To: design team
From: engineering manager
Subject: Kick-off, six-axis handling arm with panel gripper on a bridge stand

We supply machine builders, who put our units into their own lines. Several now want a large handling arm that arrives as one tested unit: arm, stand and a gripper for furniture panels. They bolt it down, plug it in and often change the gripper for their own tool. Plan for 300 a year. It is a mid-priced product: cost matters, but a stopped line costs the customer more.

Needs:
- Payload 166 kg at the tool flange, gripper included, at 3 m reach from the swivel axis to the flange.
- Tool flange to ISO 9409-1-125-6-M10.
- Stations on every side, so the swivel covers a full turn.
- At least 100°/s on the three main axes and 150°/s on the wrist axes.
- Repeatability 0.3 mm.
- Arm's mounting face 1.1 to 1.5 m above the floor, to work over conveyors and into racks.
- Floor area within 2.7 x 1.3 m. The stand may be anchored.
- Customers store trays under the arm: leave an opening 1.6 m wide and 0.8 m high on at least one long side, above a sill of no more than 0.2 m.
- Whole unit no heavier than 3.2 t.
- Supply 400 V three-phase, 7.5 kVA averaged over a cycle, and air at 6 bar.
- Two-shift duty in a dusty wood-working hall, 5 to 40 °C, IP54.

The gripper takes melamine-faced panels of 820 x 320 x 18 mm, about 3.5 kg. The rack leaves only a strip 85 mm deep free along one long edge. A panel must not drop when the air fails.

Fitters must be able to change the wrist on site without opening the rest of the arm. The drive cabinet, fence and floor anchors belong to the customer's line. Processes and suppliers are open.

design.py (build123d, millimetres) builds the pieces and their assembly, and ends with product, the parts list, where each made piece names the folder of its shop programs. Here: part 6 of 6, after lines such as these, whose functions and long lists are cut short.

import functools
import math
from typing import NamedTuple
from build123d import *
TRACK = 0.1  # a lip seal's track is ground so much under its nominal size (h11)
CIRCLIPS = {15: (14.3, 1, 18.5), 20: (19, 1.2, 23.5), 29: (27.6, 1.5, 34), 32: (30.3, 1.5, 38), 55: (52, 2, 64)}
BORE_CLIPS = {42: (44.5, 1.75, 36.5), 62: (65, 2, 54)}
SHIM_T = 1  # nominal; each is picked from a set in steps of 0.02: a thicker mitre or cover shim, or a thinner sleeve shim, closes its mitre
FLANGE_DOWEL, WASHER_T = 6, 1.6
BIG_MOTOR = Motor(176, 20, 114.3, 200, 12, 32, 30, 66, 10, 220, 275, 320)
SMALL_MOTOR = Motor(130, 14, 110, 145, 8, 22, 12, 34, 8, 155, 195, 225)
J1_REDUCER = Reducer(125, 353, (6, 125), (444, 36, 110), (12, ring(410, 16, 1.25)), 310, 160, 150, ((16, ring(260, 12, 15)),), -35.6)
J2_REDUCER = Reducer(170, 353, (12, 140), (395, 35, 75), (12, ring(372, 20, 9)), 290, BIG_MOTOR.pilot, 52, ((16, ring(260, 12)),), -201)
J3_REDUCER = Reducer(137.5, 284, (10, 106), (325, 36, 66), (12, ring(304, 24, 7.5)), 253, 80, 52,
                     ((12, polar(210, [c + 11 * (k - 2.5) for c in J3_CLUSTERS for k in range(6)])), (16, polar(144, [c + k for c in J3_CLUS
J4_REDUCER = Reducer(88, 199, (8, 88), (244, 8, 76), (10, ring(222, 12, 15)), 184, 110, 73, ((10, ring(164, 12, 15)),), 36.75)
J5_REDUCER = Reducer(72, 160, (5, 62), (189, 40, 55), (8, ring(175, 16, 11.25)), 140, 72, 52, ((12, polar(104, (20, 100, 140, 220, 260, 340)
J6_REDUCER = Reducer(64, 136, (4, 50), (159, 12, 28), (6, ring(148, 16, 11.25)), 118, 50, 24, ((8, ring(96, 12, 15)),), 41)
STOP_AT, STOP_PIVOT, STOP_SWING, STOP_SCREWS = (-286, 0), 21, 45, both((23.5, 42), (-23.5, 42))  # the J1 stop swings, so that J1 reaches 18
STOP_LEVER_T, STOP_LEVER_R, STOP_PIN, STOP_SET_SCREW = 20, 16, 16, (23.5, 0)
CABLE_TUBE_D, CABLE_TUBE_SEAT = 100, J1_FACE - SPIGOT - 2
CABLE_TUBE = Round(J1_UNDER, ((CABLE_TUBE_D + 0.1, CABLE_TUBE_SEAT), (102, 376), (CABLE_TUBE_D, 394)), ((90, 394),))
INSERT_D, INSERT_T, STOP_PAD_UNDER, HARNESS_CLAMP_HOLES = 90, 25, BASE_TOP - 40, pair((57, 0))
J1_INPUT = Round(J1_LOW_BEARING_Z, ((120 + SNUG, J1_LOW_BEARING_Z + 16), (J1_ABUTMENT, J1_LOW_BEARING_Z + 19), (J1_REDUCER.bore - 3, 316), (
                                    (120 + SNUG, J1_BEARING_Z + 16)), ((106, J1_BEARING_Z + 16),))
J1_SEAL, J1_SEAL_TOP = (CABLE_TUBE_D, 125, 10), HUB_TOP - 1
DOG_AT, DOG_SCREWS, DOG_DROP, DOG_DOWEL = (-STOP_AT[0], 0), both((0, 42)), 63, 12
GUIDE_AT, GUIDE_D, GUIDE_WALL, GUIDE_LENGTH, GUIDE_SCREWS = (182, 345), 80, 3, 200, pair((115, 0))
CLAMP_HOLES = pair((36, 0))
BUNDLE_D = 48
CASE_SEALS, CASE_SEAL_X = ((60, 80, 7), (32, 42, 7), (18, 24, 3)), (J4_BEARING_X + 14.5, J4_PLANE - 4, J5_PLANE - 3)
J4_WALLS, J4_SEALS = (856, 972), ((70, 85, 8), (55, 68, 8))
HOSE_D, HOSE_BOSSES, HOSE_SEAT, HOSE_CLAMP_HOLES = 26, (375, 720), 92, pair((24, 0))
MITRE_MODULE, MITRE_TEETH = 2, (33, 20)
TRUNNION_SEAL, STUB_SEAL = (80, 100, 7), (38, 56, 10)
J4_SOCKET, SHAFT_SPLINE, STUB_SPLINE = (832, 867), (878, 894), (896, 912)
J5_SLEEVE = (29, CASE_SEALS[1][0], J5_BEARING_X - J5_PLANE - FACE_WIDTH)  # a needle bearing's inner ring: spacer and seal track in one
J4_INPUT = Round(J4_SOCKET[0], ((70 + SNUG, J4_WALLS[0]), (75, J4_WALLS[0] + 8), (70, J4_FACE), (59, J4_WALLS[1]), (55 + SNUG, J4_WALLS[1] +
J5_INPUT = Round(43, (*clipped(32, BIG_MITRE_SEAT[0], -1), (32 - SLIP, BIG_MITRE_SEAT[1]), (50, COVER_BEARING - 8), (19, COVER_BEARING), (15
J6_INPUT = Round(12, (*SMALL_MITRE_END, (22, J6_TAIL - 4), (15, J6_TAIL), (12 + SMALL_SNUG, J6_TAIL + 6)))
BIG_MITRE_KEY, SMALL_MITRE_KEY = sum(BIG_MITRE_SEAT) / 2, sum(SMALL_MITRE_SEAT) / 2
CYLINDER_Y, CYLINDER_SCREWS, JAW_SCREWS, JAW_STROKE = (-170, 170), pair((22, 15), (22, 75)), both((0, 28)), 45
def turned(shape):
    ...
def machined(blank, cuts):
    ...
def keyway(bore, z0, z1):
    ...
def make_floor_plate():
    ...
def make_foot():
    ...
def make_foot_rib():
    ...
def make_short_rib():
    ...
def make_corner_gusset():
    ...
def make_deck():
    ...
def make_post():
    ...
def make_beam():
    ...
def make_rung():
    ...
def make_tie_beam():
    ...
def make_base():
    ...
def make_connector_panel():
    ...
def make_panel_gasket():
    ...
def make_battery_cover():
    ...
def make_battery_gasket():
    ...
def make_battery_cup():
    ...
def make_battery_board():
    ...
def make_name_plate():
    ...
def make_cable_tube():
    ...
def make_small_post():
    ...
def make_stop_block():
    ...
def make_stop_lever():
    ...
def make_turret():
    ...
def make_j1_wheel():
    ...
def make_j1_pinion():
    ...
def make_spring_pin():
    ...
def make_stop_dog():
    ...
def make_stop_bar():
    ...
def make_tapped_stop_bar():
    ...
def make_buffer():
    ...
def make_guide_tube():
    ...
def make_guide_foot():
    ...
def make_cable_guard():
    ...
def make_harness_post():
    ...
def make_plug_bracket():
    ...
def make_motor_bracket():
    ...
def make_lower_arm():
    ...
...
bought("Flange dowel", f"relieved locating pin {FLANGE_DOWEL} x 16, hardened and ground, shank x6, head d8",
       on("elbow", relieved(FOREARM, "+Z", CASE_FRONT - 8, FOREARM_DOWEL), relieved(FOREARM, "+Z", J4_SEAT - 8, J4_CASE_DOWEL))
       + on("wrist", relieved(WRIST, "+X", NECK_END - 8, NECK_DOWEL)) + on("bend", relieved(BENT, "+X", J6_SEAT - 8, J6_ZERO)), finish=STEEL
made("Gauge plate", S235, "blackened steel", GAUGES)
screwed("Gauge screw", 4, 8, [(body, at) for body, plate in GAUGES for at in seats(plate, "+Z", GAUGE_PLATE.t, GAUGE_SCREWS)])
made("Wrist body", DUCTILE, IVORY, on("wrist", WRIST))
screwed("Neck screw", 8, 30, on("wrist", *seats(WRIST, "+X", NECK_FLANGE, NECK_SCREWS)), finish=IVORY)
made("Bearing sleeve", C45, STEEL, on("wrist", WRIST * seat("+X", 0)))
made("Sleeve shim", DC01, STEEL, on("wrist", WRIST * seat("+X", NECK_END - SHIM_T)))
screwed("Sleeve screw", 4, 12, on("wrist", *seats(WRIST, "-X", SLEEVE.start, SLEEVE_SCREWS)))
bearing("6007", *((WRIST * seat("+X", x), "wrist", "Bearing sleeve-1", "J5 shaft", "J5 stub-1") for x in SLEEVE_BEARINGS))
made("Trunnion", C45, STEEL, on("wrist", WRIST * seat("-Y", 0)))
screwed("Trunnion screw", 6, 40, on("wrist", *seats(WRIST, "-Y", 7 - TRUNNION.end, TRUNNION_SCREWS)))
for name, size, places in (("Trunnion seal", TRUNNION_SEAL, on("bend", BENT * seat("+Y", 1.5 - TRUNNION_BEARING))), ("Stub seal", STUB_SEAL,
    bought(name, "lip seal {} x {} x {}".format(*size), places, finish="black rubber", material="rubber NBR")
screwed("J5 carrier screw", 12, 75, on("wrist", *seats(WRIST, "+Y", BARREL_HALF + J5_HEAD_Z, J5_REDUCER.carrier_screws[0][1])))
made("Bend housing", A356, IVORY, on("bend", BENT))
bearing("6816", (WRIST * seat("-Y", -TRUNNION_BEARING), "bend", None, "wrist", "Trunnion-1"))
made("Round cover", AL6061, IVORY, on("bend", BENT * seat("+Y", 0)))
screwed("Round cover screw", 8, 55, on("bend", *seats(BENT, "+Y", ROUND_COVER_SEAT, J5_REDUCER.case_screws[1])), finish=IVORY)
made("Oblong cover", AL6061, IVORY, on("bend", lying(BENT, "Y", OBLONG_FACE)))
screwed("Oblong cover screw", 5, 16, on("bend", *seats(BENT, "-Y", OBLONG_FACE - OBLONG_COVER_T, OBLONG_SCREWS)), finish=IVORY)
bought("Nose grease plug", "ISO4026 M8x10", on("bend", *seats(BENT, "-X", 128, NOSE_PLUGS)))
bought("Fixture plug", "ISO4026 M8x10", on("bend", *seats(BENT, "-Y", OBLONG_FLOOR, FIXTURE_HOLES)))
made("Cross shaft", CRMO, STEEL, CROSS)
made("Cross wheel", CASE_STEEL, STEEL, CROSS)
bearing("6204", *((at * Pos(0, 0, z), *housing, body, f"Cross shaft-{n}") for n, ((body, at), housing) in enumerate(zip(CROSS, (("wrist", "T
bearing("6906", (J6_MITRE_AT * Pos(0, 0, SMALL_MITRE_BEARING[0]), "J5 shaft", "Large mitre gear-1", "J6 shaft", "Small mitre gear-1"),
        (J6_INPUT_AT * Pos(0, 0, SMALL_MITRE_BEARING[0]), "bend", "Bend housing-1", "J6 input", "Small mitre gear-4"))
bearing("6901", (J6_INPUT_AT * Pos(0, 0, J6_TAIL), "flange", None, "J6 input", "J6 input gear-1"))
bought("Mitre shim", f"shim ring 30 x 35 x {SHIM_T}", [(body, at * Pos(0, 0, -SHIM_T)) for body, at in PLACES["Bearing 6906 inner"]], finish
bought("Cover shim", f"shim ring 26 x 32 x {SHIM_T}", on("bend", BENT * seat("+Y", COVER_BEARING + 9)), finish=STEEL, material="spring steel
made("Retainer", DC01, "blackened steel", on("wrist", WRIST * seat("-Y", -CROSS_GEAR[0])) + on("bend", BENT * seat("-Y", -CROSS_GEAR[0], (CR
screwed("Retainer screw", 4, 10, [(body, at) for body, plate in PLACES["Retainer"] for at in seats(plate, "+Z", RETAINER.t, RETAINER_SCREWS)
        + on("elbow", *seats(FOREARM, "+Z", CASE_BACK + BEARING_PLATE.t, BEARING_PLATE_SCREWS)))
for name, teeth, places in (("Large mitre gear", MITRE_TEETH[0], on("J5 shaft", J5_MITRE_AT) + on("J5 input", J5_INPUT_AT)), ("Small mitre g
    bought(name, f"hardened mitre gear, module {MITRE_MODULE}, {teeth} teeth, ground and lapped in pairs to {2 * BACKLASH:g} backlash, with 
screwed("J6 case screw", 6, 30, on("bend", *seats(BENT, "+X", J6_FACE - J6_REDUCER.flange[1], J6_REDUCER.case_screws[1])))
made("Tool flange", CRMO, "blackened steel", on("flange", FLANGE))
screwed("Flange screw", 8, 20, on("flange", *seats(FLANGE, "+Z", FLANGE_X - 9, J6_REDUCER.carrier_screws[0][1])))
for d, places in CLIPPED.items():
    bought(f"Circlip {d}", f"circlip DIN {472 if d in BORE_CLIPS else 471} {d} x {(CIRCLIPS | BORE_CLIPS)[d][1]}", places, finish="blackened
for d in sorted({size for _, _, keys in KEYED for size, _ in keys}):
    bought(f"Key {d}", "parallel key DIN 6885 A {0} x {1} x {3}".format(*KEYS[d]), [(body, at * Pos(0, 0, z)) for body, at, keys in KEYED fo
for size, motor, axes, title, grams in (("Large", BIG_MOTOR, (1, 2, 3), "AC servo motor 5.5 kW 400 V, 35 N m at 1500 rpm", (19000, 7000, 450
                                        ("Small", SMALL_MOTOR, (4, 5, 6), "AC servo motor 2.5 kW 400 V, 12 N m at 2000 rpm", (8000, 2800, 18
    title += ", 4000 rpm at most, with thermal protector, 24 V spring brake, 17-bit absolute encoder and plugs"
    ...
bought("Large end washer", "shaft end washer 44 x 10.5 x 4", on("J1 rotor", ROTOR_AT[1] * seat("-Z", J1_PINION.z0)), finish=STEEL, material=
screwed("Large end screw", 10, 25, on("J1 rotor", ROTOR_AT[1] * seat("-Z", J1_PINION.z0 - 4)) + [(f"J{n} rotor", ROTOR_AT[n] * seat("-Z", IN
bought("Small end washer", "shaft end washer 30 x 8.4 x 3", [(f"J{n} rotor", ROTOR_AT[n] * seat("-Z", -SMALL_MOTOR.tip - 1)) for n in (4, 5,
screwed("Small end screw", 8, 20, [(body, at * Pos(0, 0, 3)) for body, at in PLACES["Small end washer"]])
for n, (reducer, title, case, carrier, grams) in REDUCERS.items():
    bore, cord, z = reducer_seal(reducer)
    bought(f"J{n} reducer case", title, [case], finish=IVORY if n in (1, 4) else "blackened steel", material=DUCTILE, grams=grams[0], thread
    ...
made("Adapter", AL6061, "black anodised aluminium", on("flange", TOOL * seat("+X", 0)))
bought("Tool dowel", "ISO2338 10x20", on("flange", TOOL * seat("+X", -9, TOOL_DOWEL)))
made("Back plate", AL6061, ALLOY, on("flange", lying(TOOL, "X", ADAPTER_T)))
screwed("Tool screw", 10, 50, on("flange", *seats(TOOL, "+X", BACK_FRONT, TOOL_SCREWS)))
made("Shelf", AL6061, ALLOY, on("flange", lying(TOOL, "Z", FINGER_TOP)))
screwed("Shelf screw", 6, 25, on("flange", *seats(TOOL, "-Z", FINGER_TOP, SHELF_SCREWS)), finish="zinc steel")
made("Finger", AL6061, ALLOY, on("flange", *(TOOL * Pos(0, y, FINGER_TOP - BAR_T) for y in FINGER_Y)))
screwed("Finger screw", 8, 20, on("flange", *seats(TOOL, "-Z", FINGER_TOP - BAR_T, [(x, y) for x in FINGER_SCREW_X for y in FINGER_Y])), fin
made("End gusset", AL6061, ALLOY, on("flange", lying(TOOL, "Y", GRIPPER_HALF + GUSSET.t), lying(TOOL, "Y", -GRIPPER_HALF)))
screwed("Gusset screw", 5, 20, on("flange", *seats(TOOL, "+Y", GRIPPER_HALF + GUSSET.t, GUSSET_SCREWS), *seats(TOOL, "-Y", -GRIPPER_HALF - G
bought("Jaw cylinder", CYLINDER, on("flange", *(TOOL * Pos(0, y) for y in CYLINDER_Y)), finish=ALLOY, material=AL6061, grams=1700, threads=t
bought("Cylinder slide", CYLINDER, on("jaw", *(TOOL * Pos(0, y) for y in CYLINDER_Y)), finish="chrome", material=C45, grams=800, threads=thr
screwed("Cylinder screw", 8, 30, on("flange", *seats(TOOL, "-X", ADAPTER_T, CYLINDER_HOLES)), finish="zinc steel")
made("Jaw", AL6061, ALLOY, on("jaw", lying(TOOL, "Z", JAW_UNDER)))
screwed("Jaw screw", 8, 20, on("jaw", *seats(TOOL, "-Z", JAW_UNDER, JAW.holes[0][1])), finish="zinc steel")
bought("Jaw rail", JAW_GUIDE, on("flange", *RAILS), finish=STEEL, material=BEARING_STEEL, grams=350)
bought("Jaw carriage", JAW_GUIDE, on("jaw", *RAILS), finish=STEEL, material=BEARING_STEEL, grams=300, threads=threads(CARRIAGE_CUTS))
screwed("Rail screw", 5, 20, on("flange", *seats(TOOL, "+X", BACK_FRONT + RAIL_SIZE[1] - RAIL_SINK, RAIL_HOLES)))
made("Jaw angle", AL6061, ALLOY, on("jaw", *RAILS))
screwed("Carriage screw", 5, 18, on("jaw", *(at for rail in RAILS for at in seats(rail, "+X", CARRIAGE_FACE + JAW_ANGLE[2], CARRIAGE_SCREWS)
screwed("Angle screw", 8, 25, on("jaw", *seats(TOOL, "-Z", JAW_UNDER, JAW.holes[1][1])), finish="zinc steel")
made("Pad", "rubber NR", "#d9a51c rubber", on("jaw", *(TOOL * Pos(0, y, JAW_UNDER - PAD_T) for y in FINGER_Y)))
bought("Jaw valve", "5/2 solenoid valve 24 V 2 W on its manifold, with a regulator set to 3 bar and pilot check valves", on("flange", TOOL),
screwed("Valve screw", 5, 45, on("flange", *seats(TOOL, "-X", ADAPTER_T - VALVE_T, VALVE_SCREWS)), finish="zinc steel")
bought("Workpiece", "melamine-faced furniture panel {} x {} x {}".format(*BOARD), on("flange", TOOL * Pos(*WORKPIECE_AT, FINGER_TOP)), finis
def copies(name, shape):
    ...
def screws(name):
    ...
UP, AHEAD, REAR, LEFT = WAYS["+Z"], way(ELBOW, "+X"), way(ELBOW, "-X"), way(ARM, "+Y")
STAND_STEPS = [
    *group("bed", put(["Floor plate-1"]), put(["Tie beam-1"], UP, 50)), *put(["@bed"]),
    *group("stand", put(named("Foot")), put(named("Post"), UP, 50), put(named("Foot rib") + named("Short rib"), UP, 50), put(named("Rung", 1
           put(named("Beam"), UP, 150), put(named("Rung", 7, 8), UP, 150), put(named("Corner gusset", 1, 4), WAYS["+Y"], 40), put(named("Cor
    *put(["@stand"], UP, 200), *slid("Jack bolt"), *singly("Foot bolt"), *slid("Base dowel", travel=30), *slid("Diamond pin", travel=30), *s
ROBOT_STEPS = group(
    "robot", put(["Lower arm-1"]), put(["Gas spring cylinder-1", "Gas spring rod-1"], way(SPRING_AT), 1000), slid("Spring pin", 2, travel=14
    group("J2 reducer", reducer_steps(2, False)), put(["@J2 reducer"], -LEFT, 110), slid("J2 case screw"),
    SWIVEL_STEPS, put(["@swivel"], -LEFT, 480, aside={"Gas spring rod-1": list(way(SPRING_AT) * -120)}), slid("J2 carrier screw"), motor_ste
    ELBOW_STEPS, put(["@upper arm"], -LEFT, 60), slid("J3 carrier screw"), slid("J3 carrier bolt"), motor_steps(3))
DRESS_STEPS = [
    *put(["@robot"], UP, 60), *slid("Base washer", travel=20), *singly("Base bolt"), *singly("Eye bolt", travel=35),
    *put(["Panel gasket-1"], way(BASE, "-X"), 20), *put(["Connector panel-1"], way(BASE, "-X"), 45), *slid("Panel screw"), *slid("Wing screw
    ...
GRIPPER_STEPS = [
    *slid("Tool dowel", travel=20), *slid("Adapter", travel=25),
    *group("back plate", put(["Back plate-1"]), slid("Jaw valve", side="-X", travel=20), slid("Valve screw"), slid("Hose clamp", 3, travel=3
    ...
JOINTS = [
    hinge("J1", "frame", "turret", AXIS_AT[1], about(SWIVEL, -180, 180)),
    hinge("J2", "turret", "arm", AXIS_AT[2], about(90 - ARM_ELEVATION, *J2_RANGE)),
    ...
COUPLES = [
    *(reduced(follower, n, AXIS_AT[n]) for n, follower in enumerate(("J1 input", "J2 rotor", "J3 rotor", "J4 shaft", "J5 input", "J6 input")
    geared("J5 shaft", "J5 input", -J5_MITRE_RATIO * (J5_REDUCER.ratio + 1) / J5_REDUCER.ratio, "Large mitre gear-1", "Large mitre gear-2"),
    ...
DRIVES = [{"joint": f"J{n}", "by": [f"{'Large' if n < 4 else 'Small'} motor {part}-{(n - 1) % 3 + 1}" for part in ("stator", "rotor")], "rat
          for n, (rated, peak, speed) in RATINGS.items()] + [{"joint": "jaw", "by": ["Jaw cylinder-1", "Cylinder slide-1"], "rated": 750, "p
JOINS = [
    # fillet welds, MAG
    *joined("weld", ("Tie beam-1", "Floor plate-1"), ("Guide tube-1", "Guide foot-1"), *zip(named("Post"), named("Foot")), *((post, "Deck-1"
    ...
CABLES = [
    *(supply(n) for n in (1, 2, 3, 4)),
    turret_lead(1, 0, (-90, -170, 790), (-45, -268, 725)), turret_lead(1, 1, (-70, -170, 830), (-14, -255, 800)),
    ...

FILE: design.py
if __name__ == "__main__":
    assembly = Compound(children=[
        *copies("Floor plate", make_floor_plate()),  # Floor plate
        *copies("Tie beam", make_tie_beam()),  # Tie beam
        *copies("Foot", make_foot()),  # Foot
        *copies("Post", make_post()),  # Post
        *copies("Foot rib", make_foot_rib()),  # Foot rib
        *copies("Short rib", make_short_rib()),  # Short rib
        *copies("Beam", make_beam()),  # Beam
        *copies("Rung", make_rung()),  # Rung
        *copies("Corner gusset", make_corner_gusset()),  # Corner gusset
        *copies("Deck", make_deck()),  # Deck
        *screws("Foot bolt"),  # Foot bolt
        *screws("Jack bolt"),  # Jack bolt
        *copies("Base", make_base()),  # Base
        *copies("Base dowel", dowel(16, 40)),  # Base dowel
        *copies("Diamond pin", diamond_pin(16, 40, 16)),  # Diamond pin
        *copies("Base seal", base_seal()),  # Base seal
        *copies("Base washer", plain_ring(21, 37, 0, 4)),  # Base washer
        *screws("Base bolt"),  # Base bolt
        *copies("Eye bolt", eye_bolt()),  # Eye bolt
        *copies("Cable tube", make_cable_tube()),  # Cable tube
        *copies("Harness insert", harness_insert()),  # Harness insert
        *copies("Harness clamp", saddle(INSERT_D, HARNESS_CLAMP_HOLES)),  # Harness clamp
        *screws("Harness clamp screw"),  # Harness clamp screw
        *copies("Tube bush", end_bush(CABLE_TUBE_D, CABLE_TUBE.inside[0][0], 84)),  # Tube bush
        *copies("Drain plug", plug_screw(20, 20)),  # Drain plug
        *copies("Panel gasket", make_panel_gasket()),  # Panel gasket
        *copies("Connector panel", make_connector_panel()),  # Connector panel
        *screws("Panel screw"),  # Panel screw
        *screws("Wing screw"),  # Wing screw
        *copies("Panel socket", bulkhead_socket()),  # Panel socket
        *copies("Plug hood", hood()),  # Plug hood
        *screws("Socket screw"),  # Socket screw
        *copies("Earth terminal", ring_terminal()),  # Earth terminal
        *screws("Earth screw"),  # Earth screw
        *copies("Battery cup", make_battery_cup()),  # Battery cup
        *copies("Battery gland", gland()),  # Battery gland
        *copies("Gland nut", hex_nut(12, 16, 5)),  # Gland nut
        *copies("Battery board", make_battery_board()),  # Battery board
        *copies("Board screw", tapping_screw()),  # Board screw
        *copies("Battery gasket", make_battery_gasket()),  # Battery gasket
        *copies("Battery cover", make_battery_cover()),  # Battery cover
        *screws("Battery cover screw"),  # Battery cover screw
        *copies("Name plate", make_name_plate()),  # Name plate
        *screws("Name plate screw"),  # Name plate screw
        *copies("Air block", air_block()),  # Air block
        *screws("Air block screw"),  # Air block screw
        *copies("Small post", make_small_post()),  # Small post
        *copies("Stop block", make_stop_block()),  # Stop block
        *screws("Stop block screw"),  # Stop block screw
        *copies("Stop pin", dowel(STOP_PIN, 70)),  # Stop pin
        *copies("Stop set screw", plug_screw(6, 16)),  # Stop set screw
        *copies("Stop lever", make_stop_lever()),  # Stop lever
        *copies("Turret", make_turret()),  # Turret
        *copies("J1 wheel", make_j1_wheel()),  # J1 wheel
        *copies("J1 pinion", make_j1_pinion()),  # J1 pinion
        *screws("J1 wheel screw"),  # J1 wheel screw
        *copies("Bearing 6824 outer", bearing_ring("6824", outer=True)),  # Bearing 6824 outer
        *copies("Bearing 6824 inner", bearing_ring("6824", outer=False)),  # Bearing 6824 inner
        *copies("J1 lip seal", lip_seal(*J1_SEAL)),  # J1 lip seal
        *screws("J1 case screw"),  # J1 case screw
        *screws("J1 carrier screw"),  # J1 carrier screw
        *copies("Stop dog", make_stop_dog()),  # Stop dog
        *copies("Dog dowel", dowel(DOG_DOWEL, 30)),  # Dog dowel
        *screws("Dog screw"),  # Dog screw
        *copies("Guide foot", make_guide_foot()),  # Guide foot
        *copies("Guide tube", make_guide_tube()),  # Guide tube
        *copies("Guide bush", end_bush(GUIDE_D, GUIDE_D - 2 * GUIDE_WALL, GUIDE_D - 14)),  # Guide bush
        *copies("Cable guard", make_cable_guard()),  # Cable guard
        *copies("Harness post", make_harness_post()),  # Harness post
        *copies("Plug bracket", make_plug_bracket()),  # Plug bracket
        *copies("Motor bracket", make_motor_bracket()),  # Motor bracket
        *copies("Cable tie", cable_tie()),  # Cable tie
        *screws("Bracket screw"),  # Bracket screw
        *copies("Lower arm", make_lower_arm()),  # Lower arm
        *screws("J2 case screw"),  # J2 case screw
        *screws("J2 carrier screw"),  # J2 carrier screw
        *copies("Grease plug", plug_screw(10, 12)),  # Grease plug
        *copies("Tapped stop bar", make_tapped_stop_bar()),  # Tapped stop bar
        *screws("J2 stop screw"),  # J2 stop screw
        *copies("Stop bar", make_stop_bar()),  # Stop bar
        *screws("Stop bar screw"),  # Stop bar screw
        *copies("Buffer", make_buffer()),  # Buffer
        *copies("Gas spring cylinder", gas_spring_cylinder()),  # Gas spring cylinder
        *copies("Gas spring rod", gas_spring_rod()),  # Gas spring rod
        *copies("Spring pin", make_spring_pin()),  # Spring pin
        *screws("Pin screw"),  # Pin screw
        *copies("Window cover", make_window_cover()),  # Window cover
        *screws("Window screw"),  # Window screw
        *copies("Lower clamp plate", make_lower_clamp_plate()),  # Lower clamp plate
        *copies("Upper clamp plate", make_upper_clamp_plate()),  # Upper clamp plate
        *copies("Bundle clamp", saddle(BUNDLE_D, CLAMP_HOLES)),  # Bundle clamp
        *screws("Clamp screw"),  # Clamp screw
        *screws("Stay screw"),  # Stay screw
        *copies("Clamp nut", lock_nut()),  # Clamp nut
        *screws("Short clamp screw"),  # Short clamp screw
        *screws("J3 carrier screw"),  # J3 carrier screw
        *screws("J3 carrier bolt"),  # J3 carrier bolt
        *copies("Elbow housing", make_elbow_housing()),  # Elbow housing
        *screws("J3 case screw"),  # J3 case screw
        *copies("Motor plate", make_motor_plate()),  # Motor plate
        *copies("Plate dowel", dowel(8, 20)),  # Plate dowel
        *copies("Plate diamond pin", diamond_pin(8, 20, 10)),  # Plate diamond pin
        *screws("Plate screw"),  # Plate screw
        *copies("Elbow bracket", make_elbow_bracket()),  # Elbow bracket
        *copies("Elbow stay", make_elbow_stay()),  # Elbow stay
        *copies("Grommet", grommet()),  # Grommet
        *copies("Junction box", junction_box()),  # Junction box
        *screws("Box screw"),  # Box screw
        *copies("Forearm", make_forearm()),  # Forearm
        *screws("Forearm screw"),  # Forearm screw
        *copies("Flange washer", plain_ring(10.5, 18, 0, WASHER_T)),  # Flange washer
        *copies("Flange dowel", diamond_pin(FLANGE_DOWEL, 16, 8)),  # Flange dowel
        *screws("J4 case screw"),  # J4 case screw
        *copies("Hose clamp", saddle(HOSE_D, HOSE_CLAMP_HOLES)),  # Hose clamp
        *copies("J4 shaft", make_j4_shaft()),  # J4 shaft
        *copies("J4 wheel", make_j4_wheel()),  # J4 wheel
        *copies("J4 pinion", make_j4_pinion()),  # J4 pinion
        *copies("J5 shaft", make_j5_shaft()),  # J5 shaft
        *copies("J5 stub", make_j5_stub()),  # J5 stub
        *copies("J5 wheel", make_j5_wheel()),  # J5 wheel
        *copies("J5 pinion", make_j5_pinion()),  # J5 pinion
        *copies("J6 shaft", make_j6_shaft()),  # J6 shaft
        *copies("J6 stub", make_j6_stub()),  # J6 stub
        *copies("J6 wheel", make_j6_wheel()),  # J6 wheel
        *copies("J6 pinion", make_j6_pinion()),  # J6 pinion
        *copies("J4 spacer", make_j4_spacer()),  # J4 spacer
        *copies("J6 spacer", make_j6_spacer()),  # J6 spacer
        *copies("J5 spacer", sleeve(*J5_SLEEVE)),  # J5 spacer
        *copies("J5 coupling", make_j5_coupling()),  # J5 coupling
        *copies("J6 coupling", make_j6_coupling()),  # J6 coupling
        *copies("J4 shaft seal", lip_seal(*CASE_SEALS[0], TRACK)),  # J4 shaft seal
        *copies("J5 shaft seal", lip_seal(*CASE_SEALS[1])),  # J5 shaft seal
        *copies("J6 shaft seal", lip_seal(*CASE_SEALS[2], TRACK)),  # J6 shaft seal
        *copies("Bearing plate", make_bearing_plate()),  # Bearing plate
        *copies("Bearing 6806 outer", bearing_ring("6806", outer=True)),  # Bearing 6806 outer
        *copies("Bearing 6806 inner", bearing_ring("6806", outer=False)),  # Bearing 6806 inner
        *copies("Bearing 6814 outer", bearing_ring("6814", outer=True)),  # Bearing 6814 outer

        *copies("Bearing 6814 inner", bearing_ring("6814", outer=False)),  # Bearing 6814 inner
        *copies("Bearing 6811 outer", bearing_ring("6811", outer=True)),  # Bearing 6811 outer
        *copies("Bearing 6811 inner", bearing_ring("6811", outer=False)),  # Bearing 6811 inner
        *copies("Forearm lip seal", lip_seal(*J4_SEALS[0])),  # Forearm lip seal
        *copies("Extension lip seal", lip_seal(*J4_SEALS[1])),  # Extension lip seal
        *copies("Bearing 6911 outer", bearing_ring("6911", outer=True)),  # Bearing 6911 outer
        *copies("Bearing 6911 inner", bearing_ring("6911", outer=False)),  # Bearing 6911 inner
        *copies("Bearing 6002 outer", bearing_ring("6002", outer=True)),  # Bearing 6002 outer
        *copies("Bearing 6002 inner", bearing_ring("6002", outer=False)),  # Bearing 6002 inner
        *copies("Large needle bearing", sleeve(35, 42, 12)),  # Large needle bearing
        *copies("Small needle bearing", sleeve(15, 21, 12)),  # Small needle bearing
        *copies("Extension", make_extension()),  # Extension
        *screws("J4 carrier screw"),  # J4 carrier screw
        *copies("Gauge plate", make_gauge_plate()),  # Gauge plate
        *screws("Gauge screw"),  # Gauge screw
        *copies("Wrist body", make_wrist_body()),  # Wrist body
        *screws("Neck screw"),  # Neck screw
        *copies("Bearing sleeve", make_bearing_sleeve()),  # Bearing sleeve
        *copies("Sleeve shim", make_sleeve_shim()),  # Sleeve shim
        *screws("Sleeve screw"),  # Sleeve screw
        *copies("Bearing 6007 outer", bearing_ring("6007", outer=True)),  # Bearing 6007 outer
        *copies("Bearing 6007 inner", bearing_ring("6007", outer=False)),  # Bearing 6007 inner
        *copies("Trunnion", make_trunnion()),  # Trunnion
        *screws("Trunnion screw"),  # Trunnion screw
        *copies("Trunnion seal", lip_seal(*TRUNNION_SEAL, TRACK)),  # Trunnion seal
        *copies("Stub seal", lip_seal(*STUB_SEAL, TRACK)),  # Stub seal
        *screws("J5 carrier screw"),  # J5 carrier screw
        *copies("Bend housing", make_bend_housing()),  # Bend housing
        *copies("Bearing 6816 outer", bearing_ring("6816", outer=True)),  # Bearing 6816 outer
        *copies("Bearing 6816 inner", bearing_ring("6816", outer=False)),  # Bearing 6816 inner
        *copies("Round cover", make_round_cover()),  # Round cover
        *screws("Round cover screw"),  # Round cover screw
        *copies("Oblong cover", make_oblong_cover()),  # Oblong cover
        *screws("Oblong cover screw"),  # Oblong cover screw
        *copies("Nose grease plug", plug_screw(8, 10)),  # Nose grease plug
        *copies("Fixture plug", plug_screw(8, 10)),  # Fixture plug
        *copies("Cross shaft", make_cross_shaft()),  # Cross shaft
        *copies("Cross wheel", make_cross_wheel()),  # Cross wheel
        *copies("Bearing 6906 outer", bearing_ring("6906", outer=True)),  # Bearing 6906 outer
        *copies("Bearing 6906 inner", bearing_ring("6906", outer=False)),  # Bearing 6906 inner
        *copies("Bearing 6901 outer", bearing_ring("6901", outer=True)),  # Bearing 6901 outer
        *copies("Bearing 6901 inner", bearing_ring("6901", outer=False)),  # Bearing 6901 inner
        *copies("Mitre shim", plain_ring(30.1, 35, 0, SHIM_T)),  # Mitre shim
        *copies("Cover shim", plain_ring(26, 31.9, 0, SHIM_T)),  # Cover shim
        *copies("Bearing 6204 outer", bearing_ring("6204", outer=True)),  # Bearing 6204 outer
        *copies("Bearing 6204 inner", bearing_ring("6204", outer=False)),  # Bearing 6204 inner
        *copies("Retainer", make_retainer()),  # Retainer
        *screws("Retainer screw"),  # Retainer screw
        *copies("Large mitre gear", mitre_gear(MITRE_TEETH[0])),  # Large mitre gear
        *copies("Small mitre gear", mitre_gear(MITRE_TEETH[1])),  # Small mitre gear
        *screws("J6 case screw"),  # J6 case screw
        *copies("Tool flange", make_tool_flange()),  # Tool flange
        *screws("Flange screw"),  # Flange screw
        *copies("Circlip 55", circlip(*CIRCLIPS[55])),  # Circlip 55
        *copies("Circlip 32", circlip(*CIRCLIPS[32])),  # Circlip 32
        *copies("Circlip 29", circlip(*CIRCLIPS[29])),  # Circlip 29
        *copies("Circlip 15", circlip(*CIRCLIPS[15])),  # Circlip 15
        *copies("Circlip 20", circlip(*CIRCLIPS[20])),  # Circlip 20
        *copies("Circlip 42", circlip(*BORE_CLIPS[42])),  # Circlip 42
        *copies("Circlip 62", circlip(*BORE_CLIPS[62])),  # Circlip 62
        *copies("Key 15", parallel_key(15)),  # Key 15
        *copies("Key 16", parallel_key(16)),  # Key 16
        *copies("Key 20", parallel_key(20)),  # Key 20
        *copies("Key 32", parallel_key(32)),  # Key 32
        *copies("Key 55", parallel_key(55)),  # Key 55
        *copies("Large motor stator", motor_stator(BIG_MOTOR)),  # Large motor stator
        *copies("Large motor rotor", motor_rotor(BIG_MOTOR)),  # Large motor rotor
        *copies("Large motor brake", motor_brake(BIG_MOTOR)),  # Large motor brake
        *copies("Large motor encoder", motor_encoder(BIG_MOTOR)),  # Large motor encoder
        *copies("Large motor O-ring", o_ring(*motor_seal(BIG_MOTOR))),  # Large motor O-ring
        *screws("Large motor screw"),  # Large motor screw
        *copies("Small motor stator", motor_stator(SMALL_MOTOR)),  # Small motor stator
        *copies("Small motor rotor", motor_rotor(SMALL_MOTOR)),  # Small motor rotor
        *copies("Small motor brake", motor_brake(SMALL_MOTOR)),  # Small motor brake
        *copies("Small motor encoder", motor_encoder(SMALL_MOTOR)),  # Small motor encoder
        *copies("Small motor O-ring", o_ring(*motor_seal(SMALL_MOTOR))),  # Small motor O-ring
        *screws("Small motor screw"),  # Small motor screw
        *copies("Large end washer", plain_ring(10.5, 44, 0, 4)),  # Large end washer
        *screws("Large end screw"),  # Large end screw
        *copies("Small end washer", plain_ring(8.4, 30, 0, 3)),  # Small end washer
        *screws("Small end screw"),  # Small end screw
        *copies("J1 reducer case", reducer_case(J1_REDUCER)),  # J1 reducer case
        *copies("J1 reducer carrier", reducer_carrier(J1_REDUCER)),  # J1 reducer carrier
        *copies("J1 input gear", machined(turned(J1_INPUT), J1_INPUT_CUTS)),  # J1 input gear
        *copies("J1 O-ring", o_ring(*reducer_seal(J1_REDUCER)[:2])),  # J1 O-ring
        *copies("J1 face ring", o_ring(*carrier_seal(J1_REDUCER))),  # J1 face ring
        *copies("J2 reducer case", reducer_case(J2_REDUCER)),  # J2 reducer case
        *copies("J2 reducer carrier", reducer_carrier(J2_REDUCER)),  # J2 reducer carrier
        *copies("J2 input gear", input_gear(200)),  # J2 input gear
        *copies("J2 O-ring", o_ring(*reducer_seal(J2_REDUCER)[:2])),  # J2 O-ring
        *copies("J2 face ring", o_ring(*carrier_seal(J2_REDUCER))),  # J2 face ring
        *copies("J3 reducer case", reducer_case(J3_REDUCER)),  # J3 reducer case
        *copies("J3 reducer carrier", reducer_carrier(J3_REDUCER)),  # J3 reducer carrier
        *copies("J3 input gear", input_gear(162)),  # J3 input gear
        *copies("J3 O-ring", o_ring(*reducer_seal(J3_REDUCER)[:2])),  # J3 O-ring
        *copies("J3 face ring", o_ring(*carrier_seal(J3_REDUCER))),  # J3 face ring
        *copies("J4 reducer case", reducer_case(J4_REDUCER)),  # J4 reducer case
        *copies("J4 reducer carrier", reducer_carrier(J4_REDUCER)),  # J4 reducer carrier
        *copies("J4 input gear", turned(J4_INPUT) - keyway(55, *J4_SOCKET)),  # J4 input gear
        *copies("J4 O-ring", o_ring(*reducer_seal(J4_REDUCER)[:2])),  # J4 O-ring
        *copies("J4 face ring", o_ring(*carrier_seal(J4_REDUCER))),  # J4 face ring
        *copies("J5 reducer case", reducer_case(J5_REDUCER)),  # J5 reducer case
        *copies("J5 reducer carrier", reducer_carrier(J5_REDUCER)),  # J5 reducer carrier
        *copies("J5 input gear", keyed_input(J5_INPUT, 32, BIG_MITRE_KEY)),  # J5 input gear
        *copies("J5 O-ring", o_ring(*reducer_seal(J5_REDUCER)[:2])),  # J5 O-ring
        *copies("J5 face ring", o_ring(*carrier_seal(J5_REDUCER))),  # J5 face ring
        *copies("J6 reducer case", reducer_case(J6_REDUCER)),  # J6 reducer case
        *copies("J6 reducer carrier", reducer_carrier(J6_REDUCER)),  # J6 reducer carrier
        *copies("J6 input gear", keyed_input(J6_INPUT, 15, SMALL_MITRE_KEY)),  # J6 input gear
        *copies("J6 O-ring", o_ring(*reducer_seal(J6_REDUCER)[:2])),  # J6 O-ring
        *copies("J6 face ring", o_ring(*carrier_seal(J6_REDUCER))),  # J6 face ring
        *copies("Adapter", make_adapter()),  # Adapter
        *copies("Tool dowel", dowel(10, 20)),  # Tool dowel
        *copies("Back plate", make_back_plate()),  # Back plate
        *screws("Tool screw"),  # Tool screw
        *copies("Shelf", make_shelf()),  # Shelf
        *screws("Shelf screw"),  # Shelf screw
        *copies("Finger", make_finger()),  # Finger
        *screws("Finger screw"),  # Finger screw
        *copies("End gusset", make_end_gusset()),  # End gusset
        *screws("Gusset screw"),  # Gusset screw
        *copies("Jaw cylinder", cylinder_body()),  # Jaw cylinder
        *copies("Cylinder slide", cylinder_slide()),  # Cylinder slide
        *screws("Cylinder screw"),  # Cylinder screw
        *copies("Jaw", make_jaw()),  # Jaw
        *screws("Jaw screw"),  # Jaw screw
        *copies("Jaw rail", jaw_rail()),  # Jaw rail
        *copies("Jaw carriage", jaw_carriage()),  # Jaw carriage
        *screws("Rail screw"),  # Rail screw
        *copies("Jaw angle", make_jaw_angle()),  # Jaw angle
        *screws("Carriage screw"),  # Carriage screw
        *screws("Angle screw"),  # Angle screw
        *copies("Pad", make_pad()),  # Pad
        *copies("Jaw valve", jaw_valve()),  # Jaw valve
        *screws("Valve screw"),  # Valve screw
        *copies("Workpiece", workpiece()),  # Workpiece
    ])

    product = {
        "name": "Six-axis handling arm with panel gripper on a bridge stand",
        "yearly": 300,
        "pieces": PIECES,
        "bodies": {body: [f"{name}-{k + 1}" for name, places in PLACES.items() for k, (owner, _) in enumerate(places) if owner == body] for body in ("frame", *(joint["moves"] for joint in JOINTS))},
        "joins": JOINS,
        "joints": JOINTS,
        "loops": [{"between": ["spring rod", "turret"], "at": list(ROD_EYE.position), "axis": list(LEFT)}],
        "couples": COUPLES,
        "stops": [{"joint": "stop lever", "at": at, "between": ["Stop lever-1", "Stop block-1"]} for at in (-2 * STOP_SWING, 0)],
        "drives": DRIVES,
        # the rated load is at the flange, and the gripper counts toward it
        "tools": [{"on": "Tool flange-1", "at": list(TOOL.position), "payload_kg": 166}],
        "cables": CABLES,
        "order": STAND_STEPS + ROBOT_STEPS + DRESS_STEPS + GRIPPER_STEPS,
        "show": [
            {"move": {"J2": -22, "J3": 6, "J5": -8}, "seconds": 1},
            {"move": {"J1": 64, "J2": -8, "J3": -12, "J4": -19, "J5": -20.5, "J6": -69}, "seconds": 1.5},
            {"move": {"J2": 30, "J3": -34, "J5": -4.5}, "seconds": 1},
            {"move": {"jaw": JAW_STROKE}, "seconds": 0.4},
            {"move": {"jaw": 0}, "seconds": 0.4},
            {"move": {"J1": 0, "J2": 0, "J3": 0, "J4": 0, "J5": 0, "J6": 0}, "seconds": 1.7}],
        # it works inside a fence, anchored to the floor; anchors and fence belong to the site
        "stands": False,
        "mounted": ["Floor plate-1"],
        # grams: 1,200 kg for the arm, and an estimate of 1,650 kg for stand, floor plate, gripper and panel
        "spec": {"grams": 2850000, "volts": 400, "watts": 7500, "ip": 54, "mates": [["Tool flange-1", "PCD 125"]]},
    }
